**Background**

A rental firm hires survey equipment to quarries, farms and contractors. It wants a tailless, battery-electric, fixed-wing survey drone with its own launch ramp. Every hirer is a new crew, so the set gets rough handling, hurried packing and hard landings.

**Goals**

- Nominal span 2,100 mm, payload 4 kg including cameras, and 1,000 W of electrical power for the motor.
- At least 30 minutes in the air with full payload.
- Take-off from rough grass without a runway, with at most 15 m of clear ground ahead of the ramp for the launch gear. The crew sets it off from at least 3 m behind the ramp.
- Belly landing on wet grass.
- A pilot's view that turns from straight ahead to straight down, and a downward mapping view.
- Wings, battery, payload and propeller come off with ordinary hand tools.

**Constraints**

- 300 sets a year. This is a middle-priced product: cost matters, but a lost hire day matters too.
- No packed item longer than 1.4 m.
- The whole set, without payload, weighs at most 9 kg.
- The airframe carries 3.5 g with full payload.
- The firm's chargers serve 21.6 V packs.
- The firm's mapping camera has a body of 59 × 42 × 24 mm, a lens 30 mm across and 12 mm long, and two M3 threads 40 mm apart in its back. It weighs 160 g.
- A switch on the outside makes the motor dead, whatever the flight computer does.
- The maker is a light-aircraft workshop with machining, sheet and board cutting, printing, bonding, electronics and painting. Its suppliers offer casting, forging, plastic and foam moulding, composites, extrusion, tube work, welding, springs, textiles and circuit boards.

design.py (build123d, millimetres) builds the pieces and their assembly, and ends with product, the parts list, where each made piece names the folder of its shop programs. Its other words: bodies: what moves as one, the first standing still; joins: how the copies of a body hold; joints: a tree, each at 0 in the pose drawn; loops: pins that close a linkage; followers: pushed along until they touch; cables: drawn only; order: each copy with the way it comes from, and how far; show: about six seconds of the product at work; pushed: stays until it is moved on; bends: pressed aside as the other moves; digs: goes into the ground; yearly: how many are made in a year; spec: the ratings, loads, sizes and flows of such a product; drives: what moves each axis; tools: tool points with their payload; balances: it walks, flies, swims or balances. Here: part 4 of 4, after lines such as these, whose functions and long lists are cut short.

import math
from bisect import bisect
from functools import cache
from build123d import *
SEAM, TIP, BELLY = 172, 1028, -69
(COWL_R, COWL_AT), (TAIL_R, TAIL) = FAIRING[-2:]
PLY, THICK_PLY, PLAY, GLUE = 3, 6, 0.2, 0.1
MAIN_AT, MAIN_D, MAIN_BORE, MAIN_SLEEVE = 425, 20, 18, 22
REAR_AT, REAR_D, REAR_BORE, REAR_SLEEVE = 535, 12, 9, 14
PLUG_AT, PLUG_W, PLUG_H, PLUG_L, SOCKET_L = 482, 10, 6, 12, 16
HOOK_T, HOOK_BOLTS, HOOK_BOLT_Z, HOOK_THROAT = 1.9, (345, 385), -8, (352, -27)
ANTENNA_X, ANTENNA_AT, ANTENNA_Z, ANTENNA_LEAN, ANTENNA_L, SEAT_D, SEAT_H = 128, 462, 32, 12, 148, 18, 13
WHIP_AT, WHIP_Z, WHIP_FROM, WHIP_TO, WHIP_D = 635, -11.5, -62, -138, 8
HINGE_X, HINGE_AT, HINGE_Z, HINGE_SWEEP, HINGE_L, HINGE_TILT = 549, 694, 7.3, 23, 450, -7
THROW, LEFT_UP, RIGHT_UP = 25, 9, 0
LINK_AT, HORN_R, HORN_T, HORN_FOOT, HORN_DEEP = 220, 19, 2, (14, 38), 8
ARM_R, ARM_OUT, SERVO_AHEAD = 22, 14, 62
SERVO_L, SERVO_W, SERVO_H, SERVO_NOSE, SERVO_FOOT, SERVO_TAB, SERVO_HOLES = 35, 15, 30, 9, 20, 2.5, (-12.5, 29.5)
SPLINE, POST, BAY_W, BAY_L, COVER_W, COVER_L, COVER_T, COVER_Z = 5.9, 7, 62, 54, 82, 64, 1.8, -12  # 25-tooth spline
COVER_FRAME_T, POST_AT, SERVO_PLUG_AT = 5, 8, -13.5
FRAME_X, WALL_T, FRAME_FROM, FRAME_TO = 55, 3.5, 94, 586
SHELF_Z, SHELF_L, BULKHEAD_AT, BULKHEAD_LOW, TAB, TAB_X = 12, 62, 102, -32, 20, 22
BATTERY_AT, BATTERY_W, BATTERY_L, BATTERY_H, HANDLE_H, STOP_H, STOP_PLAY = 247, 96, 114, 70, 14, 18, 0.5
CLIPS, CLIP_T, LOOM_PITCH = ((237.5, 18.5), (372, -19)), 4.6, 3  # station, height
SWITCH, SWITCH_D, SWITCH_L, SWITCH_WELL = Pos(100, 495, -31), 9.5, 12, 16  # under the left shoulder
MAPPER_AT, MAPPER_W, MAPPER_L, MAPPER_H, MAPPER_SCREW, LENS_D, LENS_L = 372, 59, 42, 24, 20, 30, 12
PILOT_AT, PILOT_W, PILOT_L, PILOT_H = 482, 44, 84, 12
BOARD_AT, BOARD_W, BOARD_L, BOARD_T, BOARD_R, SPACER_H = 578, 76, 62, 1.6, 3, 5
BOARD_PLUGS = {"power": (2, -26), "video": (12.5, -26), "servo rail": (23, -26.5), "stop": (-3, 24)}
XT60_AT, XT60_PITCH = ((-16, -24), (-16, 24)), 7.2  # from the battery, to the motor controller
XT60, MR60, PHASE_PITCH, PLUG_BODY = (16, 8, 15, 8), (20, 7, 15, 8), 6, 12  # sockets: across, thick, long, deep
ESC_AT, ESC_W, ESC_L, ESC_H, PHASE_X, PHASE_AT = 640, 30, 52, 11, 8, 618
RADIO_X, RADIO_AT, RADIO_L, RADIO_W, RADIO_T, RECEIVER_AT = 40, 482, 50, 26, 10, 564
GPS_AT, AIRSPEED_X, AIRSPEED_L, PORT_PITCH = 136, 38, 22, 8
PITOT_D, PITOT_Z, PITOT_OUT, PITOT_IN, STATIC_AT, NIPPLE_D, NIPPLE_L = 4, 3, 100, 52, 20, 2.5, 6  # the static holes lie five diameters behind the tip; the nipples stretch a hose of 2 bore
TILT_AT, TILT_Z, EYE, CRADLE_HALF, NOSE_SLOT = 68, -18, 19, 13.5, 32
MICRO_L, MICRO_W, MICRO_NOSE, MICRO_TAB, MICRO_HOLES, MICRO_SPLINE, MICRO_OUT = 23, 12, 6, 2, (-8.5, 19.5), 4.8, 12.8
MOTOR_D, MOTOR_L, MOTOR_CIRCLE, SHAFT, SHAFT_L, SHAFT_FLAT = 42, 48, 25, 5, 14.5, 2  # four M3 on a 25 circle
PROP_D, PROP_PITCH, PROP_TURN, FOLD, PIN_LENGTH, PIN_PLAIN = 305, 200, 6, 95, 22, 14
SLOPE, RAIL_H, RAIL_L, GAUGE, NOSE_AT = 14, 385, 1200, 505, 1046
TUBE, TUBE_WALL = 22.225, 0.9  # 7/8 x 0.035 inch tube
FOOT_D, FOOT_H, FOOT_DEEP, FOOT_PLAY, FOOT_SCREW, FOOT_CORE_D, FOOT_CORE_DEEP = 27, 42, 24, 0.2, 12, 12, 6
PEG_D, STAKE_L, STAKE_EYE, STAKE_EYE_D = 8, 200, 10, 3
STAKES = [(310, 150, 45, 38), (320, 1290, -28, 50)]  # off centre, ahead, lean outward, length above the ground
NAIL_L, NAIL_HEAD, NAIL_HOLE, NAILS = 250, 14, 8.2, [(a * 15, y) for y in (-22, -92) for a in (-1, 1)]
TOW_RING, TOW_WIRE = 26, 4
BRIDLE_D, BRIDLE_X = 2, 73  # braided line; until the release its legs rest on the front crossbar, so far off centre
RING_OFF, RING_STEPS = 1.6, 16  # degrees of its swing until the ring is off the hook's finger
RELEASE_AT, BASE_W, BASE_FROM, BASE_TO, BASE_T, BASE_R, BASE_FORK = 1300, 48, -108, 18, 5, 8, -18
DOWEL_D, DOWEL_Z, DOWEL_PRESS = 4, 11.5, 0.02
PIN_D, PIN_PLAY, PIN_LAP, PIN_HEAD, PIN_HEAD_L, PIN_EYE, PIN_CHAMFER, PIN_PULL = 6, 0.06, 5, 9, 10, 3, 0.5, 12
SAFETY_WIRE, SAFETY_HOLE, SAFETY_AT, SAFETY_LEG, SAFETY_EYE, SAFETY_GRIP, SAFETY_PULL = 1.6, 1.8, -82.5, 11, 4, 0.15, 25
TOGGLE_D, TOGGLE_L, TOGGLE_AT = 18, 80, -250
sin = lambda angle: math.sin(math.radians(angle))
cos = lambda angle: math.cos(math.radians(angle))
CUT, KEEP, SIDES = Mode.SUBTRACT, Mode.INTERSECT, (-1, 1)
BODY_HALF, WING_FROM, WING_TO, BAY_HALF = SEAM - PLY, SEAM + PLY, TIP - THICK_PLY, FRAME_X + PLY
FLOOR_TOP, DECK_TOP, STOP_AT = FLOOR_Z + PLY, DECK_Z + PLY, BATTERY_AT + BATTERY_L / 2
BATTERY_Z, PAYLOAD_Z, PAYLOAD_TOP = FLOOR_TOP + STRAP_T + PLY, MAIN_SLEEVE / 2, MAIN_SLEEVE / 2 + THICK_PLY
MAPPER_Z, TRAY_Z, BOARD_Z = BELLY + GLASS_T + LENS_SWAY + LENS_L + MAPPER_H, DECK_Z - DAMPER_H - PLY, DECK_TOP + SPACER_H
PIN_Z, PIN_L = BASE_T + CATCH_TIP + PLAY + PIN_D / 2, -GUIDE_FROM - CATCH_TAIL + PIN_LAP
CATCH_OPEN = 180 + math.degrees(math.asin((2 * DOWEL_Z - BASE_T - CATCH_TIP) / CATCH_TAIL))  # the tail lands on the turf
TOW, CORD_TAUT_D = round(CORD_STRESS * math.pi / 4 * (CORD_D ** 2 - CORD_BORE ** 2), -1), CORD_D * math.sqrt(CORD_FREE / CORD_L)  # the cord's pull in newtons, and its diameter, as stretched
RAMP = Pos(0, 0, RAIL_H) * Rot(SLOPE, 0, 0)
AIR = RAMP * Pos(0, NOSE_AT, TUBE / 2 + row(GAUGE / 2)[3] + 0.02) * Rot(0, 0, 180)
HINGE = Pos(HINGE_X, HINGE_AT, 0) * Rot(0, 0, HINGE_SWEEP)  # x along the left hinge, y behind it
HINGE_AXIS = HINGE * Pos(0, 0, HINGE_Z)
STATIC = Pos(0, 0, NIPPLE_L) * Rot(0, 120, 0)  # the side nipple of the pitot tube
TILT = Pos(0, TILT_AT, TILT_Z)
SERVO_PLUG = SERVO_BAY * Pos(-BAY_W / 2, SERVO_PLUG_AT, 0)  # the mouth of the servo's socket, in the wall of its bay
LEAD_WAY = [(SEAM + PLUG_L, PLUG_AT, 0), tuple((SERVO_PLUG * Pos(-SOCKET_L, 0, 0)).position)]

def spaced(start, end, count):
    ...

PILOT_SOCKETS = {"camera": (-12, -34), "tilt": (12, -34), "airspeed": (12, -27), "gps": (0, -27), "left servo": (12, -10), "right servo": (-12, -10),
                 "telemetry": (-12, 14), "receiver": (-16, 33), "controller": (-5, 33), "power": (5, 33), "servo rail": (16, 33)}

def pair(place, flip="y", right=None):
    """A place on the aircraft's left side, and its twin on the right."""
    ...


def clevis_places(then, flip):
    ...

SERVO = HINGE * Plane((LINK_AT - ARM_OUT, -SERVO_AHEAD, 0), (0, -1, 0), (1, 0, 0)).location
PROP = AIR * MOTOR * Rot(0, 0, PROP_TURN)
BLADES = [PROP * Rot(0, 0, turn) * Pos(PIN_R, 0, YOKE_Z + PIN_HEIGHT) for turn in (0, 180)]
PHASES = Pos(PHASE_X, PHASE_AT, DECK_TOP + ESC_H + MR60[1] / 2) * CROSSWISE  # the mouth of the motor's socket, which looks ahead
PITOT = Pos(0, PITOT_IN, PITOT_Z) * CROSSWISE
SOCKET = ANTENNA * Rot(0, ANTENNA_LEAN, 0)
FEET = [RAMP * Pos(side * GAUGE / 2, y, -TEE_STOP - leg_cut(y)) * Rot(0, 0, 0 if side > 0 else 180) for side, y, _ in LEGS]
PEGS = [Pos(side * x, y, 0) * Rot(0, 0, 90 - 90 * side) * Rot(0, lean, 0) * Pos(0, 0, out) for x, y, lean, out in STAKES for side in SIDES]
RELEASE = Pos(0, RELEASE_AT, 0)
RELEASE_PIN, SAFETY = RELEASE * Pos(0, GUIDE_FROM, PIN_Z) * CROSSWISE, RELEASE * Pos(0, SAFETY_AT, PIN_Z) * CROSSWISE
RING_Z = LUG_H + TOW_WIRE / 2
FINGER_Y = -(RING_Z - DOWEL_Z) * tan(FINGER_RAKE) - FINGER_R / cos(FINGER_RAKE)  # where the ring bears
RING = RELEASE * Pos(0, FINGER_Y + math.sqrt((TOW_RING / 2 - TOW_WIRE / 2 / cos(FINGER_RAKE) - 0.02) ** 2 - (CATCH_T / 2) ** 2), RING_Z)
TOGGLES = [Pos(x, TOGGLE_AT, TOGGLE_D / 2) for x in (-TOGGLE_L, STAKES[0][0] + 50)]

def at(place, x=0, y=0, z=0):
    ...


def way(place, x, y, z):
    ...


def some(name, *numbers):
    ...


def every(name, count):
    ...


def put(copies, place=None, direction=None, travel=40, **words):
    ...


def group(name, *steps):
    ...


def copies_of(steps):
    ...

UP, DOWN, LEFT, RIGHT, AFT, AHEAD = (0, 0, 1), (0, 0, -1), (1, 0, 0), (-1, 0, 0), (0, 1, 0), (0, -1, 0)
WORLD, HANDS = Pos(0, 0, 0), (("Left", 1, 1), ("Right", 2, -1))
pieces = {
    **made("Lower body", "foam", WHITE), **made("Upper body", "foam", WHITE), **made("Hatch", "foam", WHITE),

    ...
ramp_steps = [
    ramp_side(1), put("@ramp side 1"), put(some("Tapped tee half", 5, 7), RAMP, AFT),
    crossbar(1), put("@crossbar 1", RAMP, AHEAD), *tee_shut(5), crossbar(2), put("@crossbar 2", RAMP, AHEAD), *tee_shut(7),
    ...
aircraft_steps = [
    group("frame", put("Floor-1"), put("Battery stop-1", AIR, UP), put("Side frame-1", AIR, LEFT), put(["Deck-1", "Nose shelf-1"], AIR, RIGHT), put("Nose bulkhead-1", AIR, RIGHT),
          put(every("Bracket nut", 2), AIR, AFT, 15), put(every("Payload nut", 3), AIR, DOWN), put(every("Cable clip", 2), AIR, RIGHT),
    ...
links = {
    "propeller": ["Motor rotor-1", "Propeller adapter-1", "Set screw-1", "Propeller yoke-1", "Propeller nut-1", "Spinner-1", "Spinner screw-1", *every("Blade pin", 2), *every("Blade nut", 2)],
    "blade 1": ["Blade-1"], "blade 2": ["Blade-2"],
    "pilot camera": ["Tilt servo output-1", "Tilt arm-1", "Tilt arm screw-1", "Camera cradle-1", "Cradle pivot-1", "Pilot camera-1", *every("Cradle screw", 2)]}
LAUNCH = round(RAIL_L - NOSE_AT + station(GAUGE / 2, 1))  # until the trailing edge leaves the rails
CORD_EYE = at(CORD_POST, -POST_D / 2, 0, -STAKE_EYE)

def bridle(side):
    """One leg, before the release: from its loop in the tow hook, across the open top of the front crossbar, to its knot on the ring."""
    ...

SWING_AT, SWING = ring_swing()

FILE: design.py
joints = [
    # The aircraft lies free on the rails and hangs on its bridle. Once the ring has swung into line, the cord tows it straight toward the far anchor,
    # up the rails and on through the air until the cord is slack; the bridle then drops from the hooks. The joint ends with the rails
    {"name": "launch", "type": "slide", "on": "ramp", "moves": "airframe", "at": at(RAMP, 0, NOSE_AT - MAIN_AT), "axis": way(RAMP, 0, 1, 0), "range": [0, LAUNCH],
     "lifts_off": True, "comes_out": True, "holds_by": ["Left wing cover-1", "Rail-1"], "after": {"safety": SAFETY_PULL, "release": PIN_PULL, "tow ring": SWING}},
    # The safety clip is drawn first, then the pin; the cord then throws the hook over and takes the ring away
    {"name": "safety", "type": "slide", "on": "release pin", "moves": "safety clip", "at": at(SAFETY), "axis": [1, 0, 0], "range": [0, SAFETY_PULL], "comes_out": True,
     "holds_by": ["Safety clip-1", "Release pin-1"]},
    {"name": "release", "type": "slide", "on": "ramp", "moves": "release pin", "at": at(RELEASE_PIN), "axis": [0, -1, 0], "range": [0, PIN_L], "comes_out": True, "after": {"safety": SAFETY_PULL}},
    {"name": "release hook", "type": "hinge", "on": "ramp", "moves": "release hook", "at": at(RELEASE, z=DOWEL_Z), "axis": [-1, 0, 0], "range": [0, round(CATCH_OPEN, 1)],
     "after": {"safety": SAFETY_PULL, "release": PIN_PULL}, "holds_by": ["Release pin-1", "Release hook-1"]},
    # The ring hangs on the bridle and goes with the aircraft. It flies ahead and up, and lifts the bridle off the crossbar; its flight is one arc
    {"name": "tow ring", "type": "hinge", "on": "airframe", "moves": "tow ring", "at": SWING_AT, "axis": [1, 0, 0], "range": [0, SWING], "slack": True,
     "after": {"safety": SAFETY_PULL, "release": PIN_PULL}},
    {"name": "propeller", "type": "hinge", "on": "airframe", "moves": "propeller", "at": at(PROP), "axis": way(PROP, *UP)},
    *[{"name": f"blade {k} fold", "type": "hinge", "on": "propeller", "moves": f"blade {k}", "at": at(place), "axis": way(place, *AHEAD), "range": [0, FOLD], "holds_by": "load"}
      for k, place in enumerate(BLADES, 1)],
    {"name": "camera tilt", "type": "hinge", "on": "airframe", "moves": "pilot camera", "at": at(AIR * TILT), "axis": way(AIR, *LEFT), "range": [0, 90]}]
drives = [{"joint": "propeller", "by": ["Motor stator-1", "Motor rotor-1"], "rated": 0.7, "peak": 0.85, "speed": 54000},
          {"joint": "camera tilt", "by": ["Tilt servo-1", "Tilt servo output-1"], "rated": 0.07, "peak": 0.2, "speed": 60}]
loops, joins = [], []
for (hand, n, side), up in zip(HANDS, (LEFT_UP, RIGHT_UP)):
    name, two = hand.lower(), (2 * n - 1, 2 * n)
    axis, pins = way(pair(HINGE, "x")[n - 1], *LEFT), clevis_places(WORLD, "x")[2 * n - 2:2 * n]
    links |= {f"{name} elevon": [f"{hand} elevon-1", f"Horn-{n}"], f"{name} servo arm": [f"Elevon servo output-{n}", f"Servo arm-{n}", f"Arm screw-{n}"],
              f"{name} pushrod": [f"Pushrod-{n}", *some("Clevis", *two), *some("Clevis nut", *two), *some("Clevis pin", *two)]}
    joints += [{"name": f"{name} elevon", "type": "hinge", "on": "airframe", "moves": f"{name} elevon", "at": at(pair(HINGE_AXIS * Pos(LINK_AT, 0, 0))[n - 1]), "axis": axis,
                "range": [-THROW - up, THROW - up], "flexes": f"{hand} hinge tape-1"},
               {"name": f"{name} servo", "type": "hinge", "on": "airframe", "moves": f"{name} servo arm", "at": at(pair(SERVO)[n - 1], z=ARM_OUT), "axis": axis},
               {"name": f"{name} pushrod", "type": "hinge", "on": f"{name} servo arm", "moves": f"{name} pushrod", "at": at(pins[0]), "axis": axis}]
    loops += [{"between": [f"{name} pushrod", f"{name} elevon"], "at": at(pins[1]), "axis": axis}]
    drives += [{"joint": f"{name} elevon", "by": [f"Elevon servo-{n}", f"Elevon servo output-{n}"], "rated": round(0.25 * HORN_R / ARM_R, 2), "peak": round(0.75 * HORN_R / ARM_R, 2), "speed": 460}]
    wing = f"{hand} wing-1"
    joins += [[a, b, "glue"] for a, others in {
        wing: [f"{hand} wing cover-1", f"Wing rib-{n}", f"Middle rib-{n}", f"Tip rib-{n}", f"Main socket-{n}", f"Rear socket-{n}", f"Spar-{n}", f"Root anchor-{2 * n}", f"{hand} hinge tape-1", f"Servo socket-{n}",
               f"{hand} seam tape-1"],
        f"Wing rib-{n}": [f"Main socket-{n}", f"Rear socket-{n}", f"Root anchor-{2 * n}", f"Root plug-{n}"],
        f"Middle rib-{n}": [f"Main socket-{n}", f"Rear socket-{n}", f"Spar-{n}"], f"Spar doubler-{n}": [f"Wing rib-{n}", f"Main socket-{n}", f"Spar-{n}"],
        f"{hand} wing cover-1": [f"Servo frame-{n}"], f"{hand} elevon-1": [f"Horn-{n}", f"{hand} hinge tape-1"],
        f"Body rib-{n}": ["Lower body-1", "Upper body-1", "Main sleeve-1", "Rear sleeve-1", f"Root anchor-{2 * n - 1}", f"Root socket-{n}"],
        "Upper body-1": [f"Root anchor-{2 * n - 1}", f"Antenna seat-{n}", f"{hand} seam tape-1"],
        f"Side frame-{n}": ["Floor-1", "Battery stop-1", "Deck-1", "Nose bulkhead-1", "Nose shelf-1", "Main sleeve-1", "Rear sleeve-1", "Lower body-1", "Upper body-1"]}.items() for b in others]
    joins += [[f"{insert_}-{k}", host, "press"] for k in two for insert_, host in (("Root insert", f"Root anchor-{k}"), ("Winglet insert", f"Tip rib-{n}"), ("Rail cap", f"Rail-{n}"))]
    joins += [[f"Servo plug-{n}", f"Servo socket-{n}", "press"], [f"Bracket nut-{n}", "Nose bulkhead-1", "press"]]
# Autopilot, controller, radios and sensors stick on with foam tape or hook-and-loop pads, and peel off; so do the chin window and the tapes, and the hatch then lifts off
joins += [[a, b, "glue"] for a, others in {
    "Lower body-1": ["Upper body-1", "Belly skid-1", "Camera window-1", "Chin window-1", "Control antenna-1", "Arming switch-1", "Motor ring-1", "Main sleeve-1", "Rear sleeve-1"],
    "Upper body-1": ["Motor ring-1", "Pitot tube-1", *every("Magnet", 4), "Front hatch tape-1", "Rear hatch tape-1"],
    "Hatch-1": [*some("Magnet", 5, 6, 7, 8), "Front hatch tape-1", "Rear hatch tape-1"], "Camera cradle-1": ["Tilt arm-1", "Cradle pivot-1"],
    "Payload tray-1": ["Payload wall-1", *every("Payload stop", 2), "Front pillar-1", *every("Rear pillar", 2)],
    **{cheek: ["Payload tray-1", "Payload wall-1", "Camera hanger-1", *every("Payload stop", 2)] for cheek in every("Payload cheek", 2)},
    "Floor-1": ["Battery stop-1"], "Autopilot tray-1": ["Autopilot-1"], "Deck-1": ["Motor controller-1", "Video transmitter-1", "Telemetry radio-1"], "Motor controller-1": ["Phase socket-1"],
    "Nose shelf-1": ["Satellite receiver-1", "Airspeed sensor-1"], "Side frame-1": every("Cable clip", 2), "Side frame-2": ["Control receiver-1"]}.items() for b in others]
joins += [[f"Magnet-{k}", f"Magnet-{k + 4}", "magnet"] for k in range(1, 5)] + [[f"{name} socket-1", "Power board-1", "solder"] for name in ("Battery", "Controller")]
# Of the press joins, the inserts in plastic are melted in, the tee nuts hold by their prongs, and the plugs by their sprung contacts
joins += [[f"Mount insert-{k}", "Motor ring-1", "press"] for k in range(1, 5)] + [[f"{name} plug-1", f"{name} socket-1", "press"] for name in ("Battery", "Controller", "Phase")]
joins += [[nut_, host, "press"] for nut_, host in zip(every("Payload nut", 3), ("Floor-1", "Deck-1", "Deck-1"))] + [["Hook pivot-1", "Release base-1", "press"]]
# The straps close by hook and loop
joins += [[strap_, other, "tie"] for name, others in (("Battery", ("Battery-1", "Battery tray-1")), ("Payload", ("Payload tray-1",))) for strap_ in every(f"{name} strap", 2) for other in others]
for k in range(4):
    leg = f"{'Rear' if k < 2 else 'Front'} leg-{k % 2 + 1}"
    joins += [[f"{half}-{tee_}", tube, "clamp"] for tee_, tubes in ((k + 1, (f"Rail-{k % 2 + 1}", leg)), (k + 5, (leg, f"Crossbar half-{k + 1}")))
              for half in ("Tee half", "Tapped tee half") for tube in tubes]


def lead(d, finish, start, points, end, place=AIR, bodies=("airframe", "airframe"), heading=None):
    """A cable through the points, which leaves along start and arrives along end. heading: its way at some points between, by their numbers."""
    ways = [start, *[tuple((Vector(b) - Vector(a)).normalized() + (Vector(c) - Vector(b)).normalized()) for a, b, c in zip(points, points[1:], points[2:])], end]
    return {"d": d, "finish": finish, "through": [[bodies[k > 0], at(place, *point), way(place, *(heading or {}).get(k, ways[k]))] for k, point in enumerate(points)]}


def taut(d, finish, points):
    """A line under tension, which runs straight from point to point. Each point is given with the body that carries it."""
    return {"d": d, "finish": finish, "through": [[body, point] for body, point in points]}


def pilot(socket):
    x, y = PILOT_SOCKETS[socket]
    return x, PILOT_AT + y, TRAY_Z + PLY + PILOT_H - 2


def on_board(x, y):
    return x, BOARD_AT + y, BOARD_Z + BOARD_T


def loom(lane):
    """One of the four places in the clips on the left frame, from the rear forward: under the main sleeve, and clear of both trays."""
    return [(FRAME_X - CLIP_T / 2, y + along, z + (lane - 1.5) * LOOM_PITCH) for y, z in CLIPS[::-1] for along in (24, 6, -6, -24)]


def flipped(side, points):
    return [(side * x, y, z) for x, y, z in points]


# Supply rails
#   21.6 V, 46 A peak: battery, XT60 plug (pulling it isolates all), shunt and two power MOSFETs on the power board, XT60 plug, motor controller, MR60 plug, three phases;
#   5 V, 2 A, from the power board: autopilot, and through it satellite receiver, airspeed sensor, telemetry radio, control receiver and mapping camera.
#   6 V, 5 A, from the power board, ahead of its MOSFETs, by a 10 A plug: the autopilot's servo rail, for both elevon servos and the tilt servo, 3.7 A if all three stall; 18 AWG, then 22 AWG to each.
#   12 V, 1 A, from the power board: video transmitter, and through it the pilot's camera.
# Signals
#   Stop: the latching arming switch holds the MOSFETs on. When it opens, or its lead breaks, the motor controller goes dead, whatever the autopilot does; the servo rail stays live until the battery is unplugged.
#   Motor: the controller takes its throttle from the autopilot, commutates without sensors and brakes the motor so that the blades fold.
#   Servos: each has its own driver and potentiometer, and a three-core lead from the autopilot; the wing leads pass a plug at the root and one in the servo's bay.
#   Each root plug is glued in while it is mated and its panel is on the joiners, so that it finds its socket again.
#   Air data: two silicone hoses, 4 x 2, lead total and static pressure to the airspeed sensor, so that neither speed nor height depends on the air in the bay.
#   Pack voltage and current reach the autopilot in the 5 V lead. Each of the other thin leads is a sheath with supply, return and signals in it.
RED, DARK, WIRE, COAX, CORD = "red rubber", "black rubber", "orange plastic", "#b0805a plastic", "#c9c08a plastic"
ESC_TOP, RADIO_Z, RADIO_FROM, RADIO_TO, BASE_AT = DECK_TOP + ESC_H, DECK_TOP + RADIO_T / 2, RADIO_AT - RADIO_L / 2, RADIO_AT + RADIO_L / 2, TAIL - MOTOR_L
BATTERY_PLUG, ESC_PLUG = (on_board(*spot) for spot in XT60_AT)
PORTS = [(AIRSPEED_X + side * PORT_PITCH / 2, GPS_AT - AIRSPEED_L / 2 - 1, SHELF_Z + PLY + 5) for side in SIDES]

cables = [
    *[lead(4.5, colour, (-0.6, 1, 0), [(-BATTERY_W / 2, STOP_AT - 13, z + 4), (-52, STOP_AT + 4, z + 4), (-52, MAIN_AT + 20, z + 4), (-51, 495, z), (-51, 526, z),
                                       (BATTERY_PLUG[0] - XT60[0] / 2, BATTERY_PLUG[1], z + 1)], LEFT, heading={1: AFT, 2: AFT, 3: AFT, 4: AFT}) for colour, z in ((RED, 14.6), (DARK, 10))],
    *[lead(4, colour, AFT, [(ESC_PLUG[0] + pin, ESC_PLUG[1] + XT60[1] / 2, 15), (x - 3, ESC_AT - 2, 14), (x, ESC_AT + 20, ESC_TOP)], (0, 0.5, -1))
      for colour, pin, x in ((RED, -XT60_PITCH / 2, -12), (DARK, XT60_PITCH / 2, -7))],
    *[lead(3.5, colour, AHEAD, [at(PHASES, k * PHASE_PITCH, 0, PLUG_BODY), (PHASE_X + k * PHASE_PITCH, PHASE_AT - PLUG_BODY - 11, 12.5), (PHASE_X + k * PHASE_PITCH, PHASE_AT - PLUG_BODY, 23.5),
                                (PHASE_X + k * PHASE_PITCH, PHASE_AT + 4, 23.5), (3.8 * k, BASE_AT - 18, 23.5), (3.8 * k, BASE_AT + 4, 15.5)], (0, 0.7, -0.7), heading={1: UP, 2: AFT})
      for colour, k in ((RED, -1), ("yellow rubber", 0), (DARK, 1))],
    lead(2, WIRE, UP, [pilot("controller"), (-5, 526, -10.5), (-2, 550, -10.5), (0, ESC_AT - ESC_L / 2, -10.5)], AFT, heading={1: AFT}),
    *[lead(2.5, colour, UP, [on_board(*BOARD_PLUGS[name]), (x, 548, 6), (x, REAR_AT, 10), (x, 522, 3), pilot(name)], DOWN) for name, colour, x in (("power", DARK, 3), ("servo rail", RED, 20))],
    lead(2, RED, UP, [on_board(*BOARD_PLUGS["video"]), (13, 550, 9), (20, 540, 14), (28, 525, 4), (31, RADIO_TO, -6)], (0, -1, -0.4)),
    lead(2, WIRE, UP, [pilot("telemetry"), (-16, PILOT_AT + 14, -11), (RADIO_W / 2 - RADIO_X, PILOT_AT + 14, RADIO_Z)], RIGHT),
    lead(2, WIRE, UP, [pilot("receiver"), (-22, 522, -11), (-32, 536, -10), (-48, RECEIVER_AT - 4, -8)], (-1, 0.6, 0)),
    lead(1.2, COAX, AFT, [(-51.5, RECEIVER_AT + 18, -4), (-51, 602, -8), (-51, 622, -10.5), (WHIP_FROM, WHIP_AT, WHIP_Z)], RIGHT),
    lead(2, DARK, UP, [pilot("gps"), (3, 447, -12), (16, 430, -14.5), (42, 414, -17), *loom(2), (46, 182, 21), (22, 172, 21), (8, GPS_AT + 22.6, 19)], (-0.3, -1, 0)),
    lead(2, WIRE, UP, [pilot("airspeed"), (14, 447, -12), (22, 434, -15), (44, 418, -20), *loom(1), (46, 176, 18), (AIRSPEED_X, GPS_AT + AIRSPEED_L / 2, 19)], AHEAD),
    lead(2, WIRE, UP, [pilot("tilt"), (15, 439, -14), (27, 430, -21), (46, 420, -23.5), *loom(0), (49, 176, 6), (41, 150, -4), (37, BULKHEAD_AT, -10), (37, TILT_AT + MICRO_L - MICRO_NOSE, TILT_Z)], AHEAD),
    # The mapping camera's lead has a loop, so that the payload tray lifts out far enough to unplug it
    lead(2, DARK, UP, [pilot("camera"), (-14, 440, -14), (-28, 428, -24), (-28, 420, -42), (0, 428, -50), (30, 426, -44), (30, 414, -33), (8, 410, -34), (0, MAPPER_AT + MAPPER_L / 2, MAPPER_Z - 9)], AHEAD),
    lead(1.6, DARK, UP, [on_board(*BOARD_PLUGS["stop"]), (-3, 594, 5), (-3, 560, 9), (-3, REAR_AT, 9.5), (0, 515, 5), (24, 470, 3), (46, 456, 1), (72, 454, 0), (94, 474, -4), at(SWITCH, z=SWITCH_L)], DOWN),
    lead(1.8, "yellow plastic", AFT, [(0, TILT_AT + 10, TILT_Z), (0, TILT_AT + 15, TILT_Z + 1), (0, 91, -4), (2, 93, 22), (24, 116, 36), (48, 170, 28), *loom(3)[::-1], (46, MAIN_AT, -13), (38, 442, -9), (37, RADIO_FROM, RADIO_Z)],
         AFT, bodies=("pilot camera", "airframe")),
    lead(4, "clear", AFT, [at(PITOT, z=-1), (3, 68, 4), (16, 86, 13), (30, 104, 20), PORTS[0]], AFT),
    lead(4, "clear", way(PITOT * STATIC, *UP), [at(PITOT * STATIC, z=PITOT_D + 1), (14, 56, 4), (30, 80, 13), (40, 104, 20), PORTS[1]], AFT),
]
for hand, _, side in HANDS:
    in_body = [pilot(f"{hand.lower()} servo"), *flipped(side, [(16, 466, -9), (30, 452, -3.5), (56, 449, -2), (74, 450, -2), (120, 478, 0), (SEAM - SOCKET_L, PLUG_AT, 0)])]
    in_wing = flipped(side, LEAD_WAY)
    outward, along = tuple(Vector(in_wing[1]) - Vector(in_wing[0])), (side * cos(HINGE_SWEEP), sin(HINGE_SWEEP), 0)
    foot = BAY_W / 2 + POST_AT + POST / 2 - SERVO_FOOT
    in_bay = flipped(side, [at(SERVO_PLUG, a, b) for a, b in ((PLUG_L, 0), (PLUG_L + 5, 6), (PLUG_L + 5, 21), (foot, 27))])
    for colour, off in (("brown plastic", -1.5), ("red plastic", 0), (WIRE, 1.5)):  # ground, 6 V, signal
        cables += [lead(1.3, colour, UP, [(x, y + off, z) for x, y, z in in_body], (side, 0, 0)), lead(1.3, colour, outward, [(x, y, z + off) for x, y, z in in_wing], outward),
                   lead(1.3, colour, along, [(x, y, z + off) for x, y, z in in_bay], along)]
    cables += [lead(1.8, COAX, AHEAD, flipped(side, [(45, RADIO_FROM, RADIO_Z), (52, 450, -7), (66, 453, -7), (104, 460, -6), (121, ANTENNA_AT, 7), at(SOCKET, z=-11)]),
                    (side * sin(ANTENNA_LEAN), 0, cos(ANTENNA_LEAN)), heading={1: (side, 0, 0)})]
# Nothing holds the bridle to the crossbar: it rests there only while the release holds the ring down, and rises with the ring
cables += [taut(BRIDLE_D, CORD, zip(("airframe", *["tow ring"] * 3), bridle(side))) for side in SIDES]
for head, foot_ in zip(PEGS, FEET):
    guy = [at(head, z=-STAKE_EYE), at(foot_, TUBE / 2, 0, FOOT_DEEP + 2)]
    cables += [lead(2, CORD, *[tuple(Vector(guy[1]) - Vector(guy[0]))], guy, tuple(Vector(guy[1]) - Vector(guy[0])), WORLD, ("ramp", "ramp"))]
FRONT_PEG, SAFETY_Y = STAKES[1], RELEASE_AT + SAFETY_AT
cables += [
    # Both lanyards end behind the ramp, out of the aircraft's way: the pin's runs straight, and the safety clip's turns round the right front stake.
    # They reach five metres back; here they are drawn short
    lead(2, CORD, AHEAD, [at(RELEASE_PIN, z=PIN_HEAD_L / 2), (-8, RELEASE_AT - 240, 4), (-TOGGLE_L + 5, TOGGLE_AT + 160, 4), at(TOGGLES[0])], AHEAD, WORLD, ("release pin", "ramp")),
    lead(2, CORD, LEFT, [at(SAFETY, SAFETY_LEG + 3 + SAFETY_EYE, SAFETY_EYE), (120, SAFETY_Y + 24, 6), (FRONT_PEG[0] - 4, FRONT_PEG[1] + 7, 4), (FRONT_PEG[0] + 8, FRONT_PEG[1] - 4, 4),
                         (FRONT_PEG[0] + 12, FRONT_PEG[1] - 60, 4), at(TOGGLES[1])], AHEAD, WORLD, ("safety clip", "ramp")),
    # A tether keeps the base against the safety lanyard's pull
    lead(2, CORD, RIGHT, [at(RELEASE, NAILS[0][0] - NAIL_HEAD / 2, NAILS[0][1], BASE_T + 1.5), (-FRONT_PEG[0] + PEG_D, FRONT_PEG[1], 6)], RIGHT, WORLD, ("ramp", "ramp")),
    # The launch cord lies stretched in the grass, with a whipped loop of line at each end: one round the ring, one through the anchor's eye
    taut(CORD_TAUT_D, "#c8a050 rubber", [("tow ring", at(RING, 0, (TOW_RING + TOW_WIRE) / 2)), ("ramp", CORD_EYE)])]

carried = {copy for copies in links.values() for copy in copies}
product = {
    "name": "Flying wing survey drone on its launch ramp",
    "yearly": 300,
    "pieces": pieces,
    "bodies": {"ramp": [], "release pin": ["Release pin-1"], "release hook": ["Release hook-1"], "safety clip": ["Safety clip-1"], "tow ring": ["Tow ring-1"],
               "airframe": [copy for copy in copies_of(aircraft_steps) if copy not in carried], **links},
    "joins": joins,
    "joints": joints,
    "loops": loops,
    "followers": [{"joint": "release hook", "between": ["Release hook-1", "Tow ring-1"], "pushed": True}],
    "bends": [["Safety clip-1", "Release pin-1"]],
    "drives": drives,
    "tools": [{"on": "Payload tray-1", "at": at(AIR, 0, MAIN_AT, PAYLOAD_TOP + 20), "payload_kg": 4}],
    "balances": True,
    "digs": [*every("Rear stake", 2), *every("Front stake", 2), *every("Ground nail", 4), "Cord anchor-1", "Release hook-1"],
    "cables": cables,
    "order": [*ramp_steps, group("aircraft", *aircraft_steps), put("@aircraft", RAMP, UP, 200)],
    "show": [{"move": {"left elevon": -THROW - LEFT_UP, "right elevon": THROW, "camera tilt": 90}, "seconds": 0.9},
             {"move": {"left elevon": THROW - LEFT_UP, "right elevon": -THROW, "camera tilt": 0}, "seconds": 0.9},
             {"move": {"left elevon": 0, "right elevon": LEFT_UP, "propeller": 720, "safety": SAFETY_PULL}, "seconds": 1},
             {"move": {"release": PIN_PULL, "propeller": 1440}, "seconds": 0.5, "steady": True},
             *[{"move": {"tow ring": round(RING_OFF * share, 2), "propeller": 1440 + 360 * share}, "seconds": 0.32 / RING_STEPS, "steady": True} for share in spaced(0, 1, RING_STEPS)[1:]],
             {"move": {"tow ring": SWING, "propeller": 2160}, "seconds": 0.3, "steady": True},
             {"move": {"launch": LAUNCH, "propeller": 5400, "camera tilt": 45}, "seconds": 2.2}],
    "spec": {"size": [2100, None, None], "grams": 6100, "volts": 21.6, "watts": 1000,
             "loads": [{"on": "Release hook-1", "newtons": TOW, "way": list(AFT), "at": at(RELEASE, 0, FINGER_Y, RING_Z)},
                       {"on": "Payload tray-1", "newtons": 390, "way": way(AIR, *DOWN), "at": at(AIR, 0, MAIN_AT, PAYLOAD_TOP)}, {"on": "Floor-1", "newtons": 250, "way": way(AIR, *DOWN)},
                       *[{"on": f"Tow hook-{n}", "newtons": TOW / 2, "way": way(AIR, *AHEAD), "at": at(AIR, side * (BODY_HALF - HOOK_T / 2), *HOOK_THROAT)} for _, n, side in HANDS]]},
}
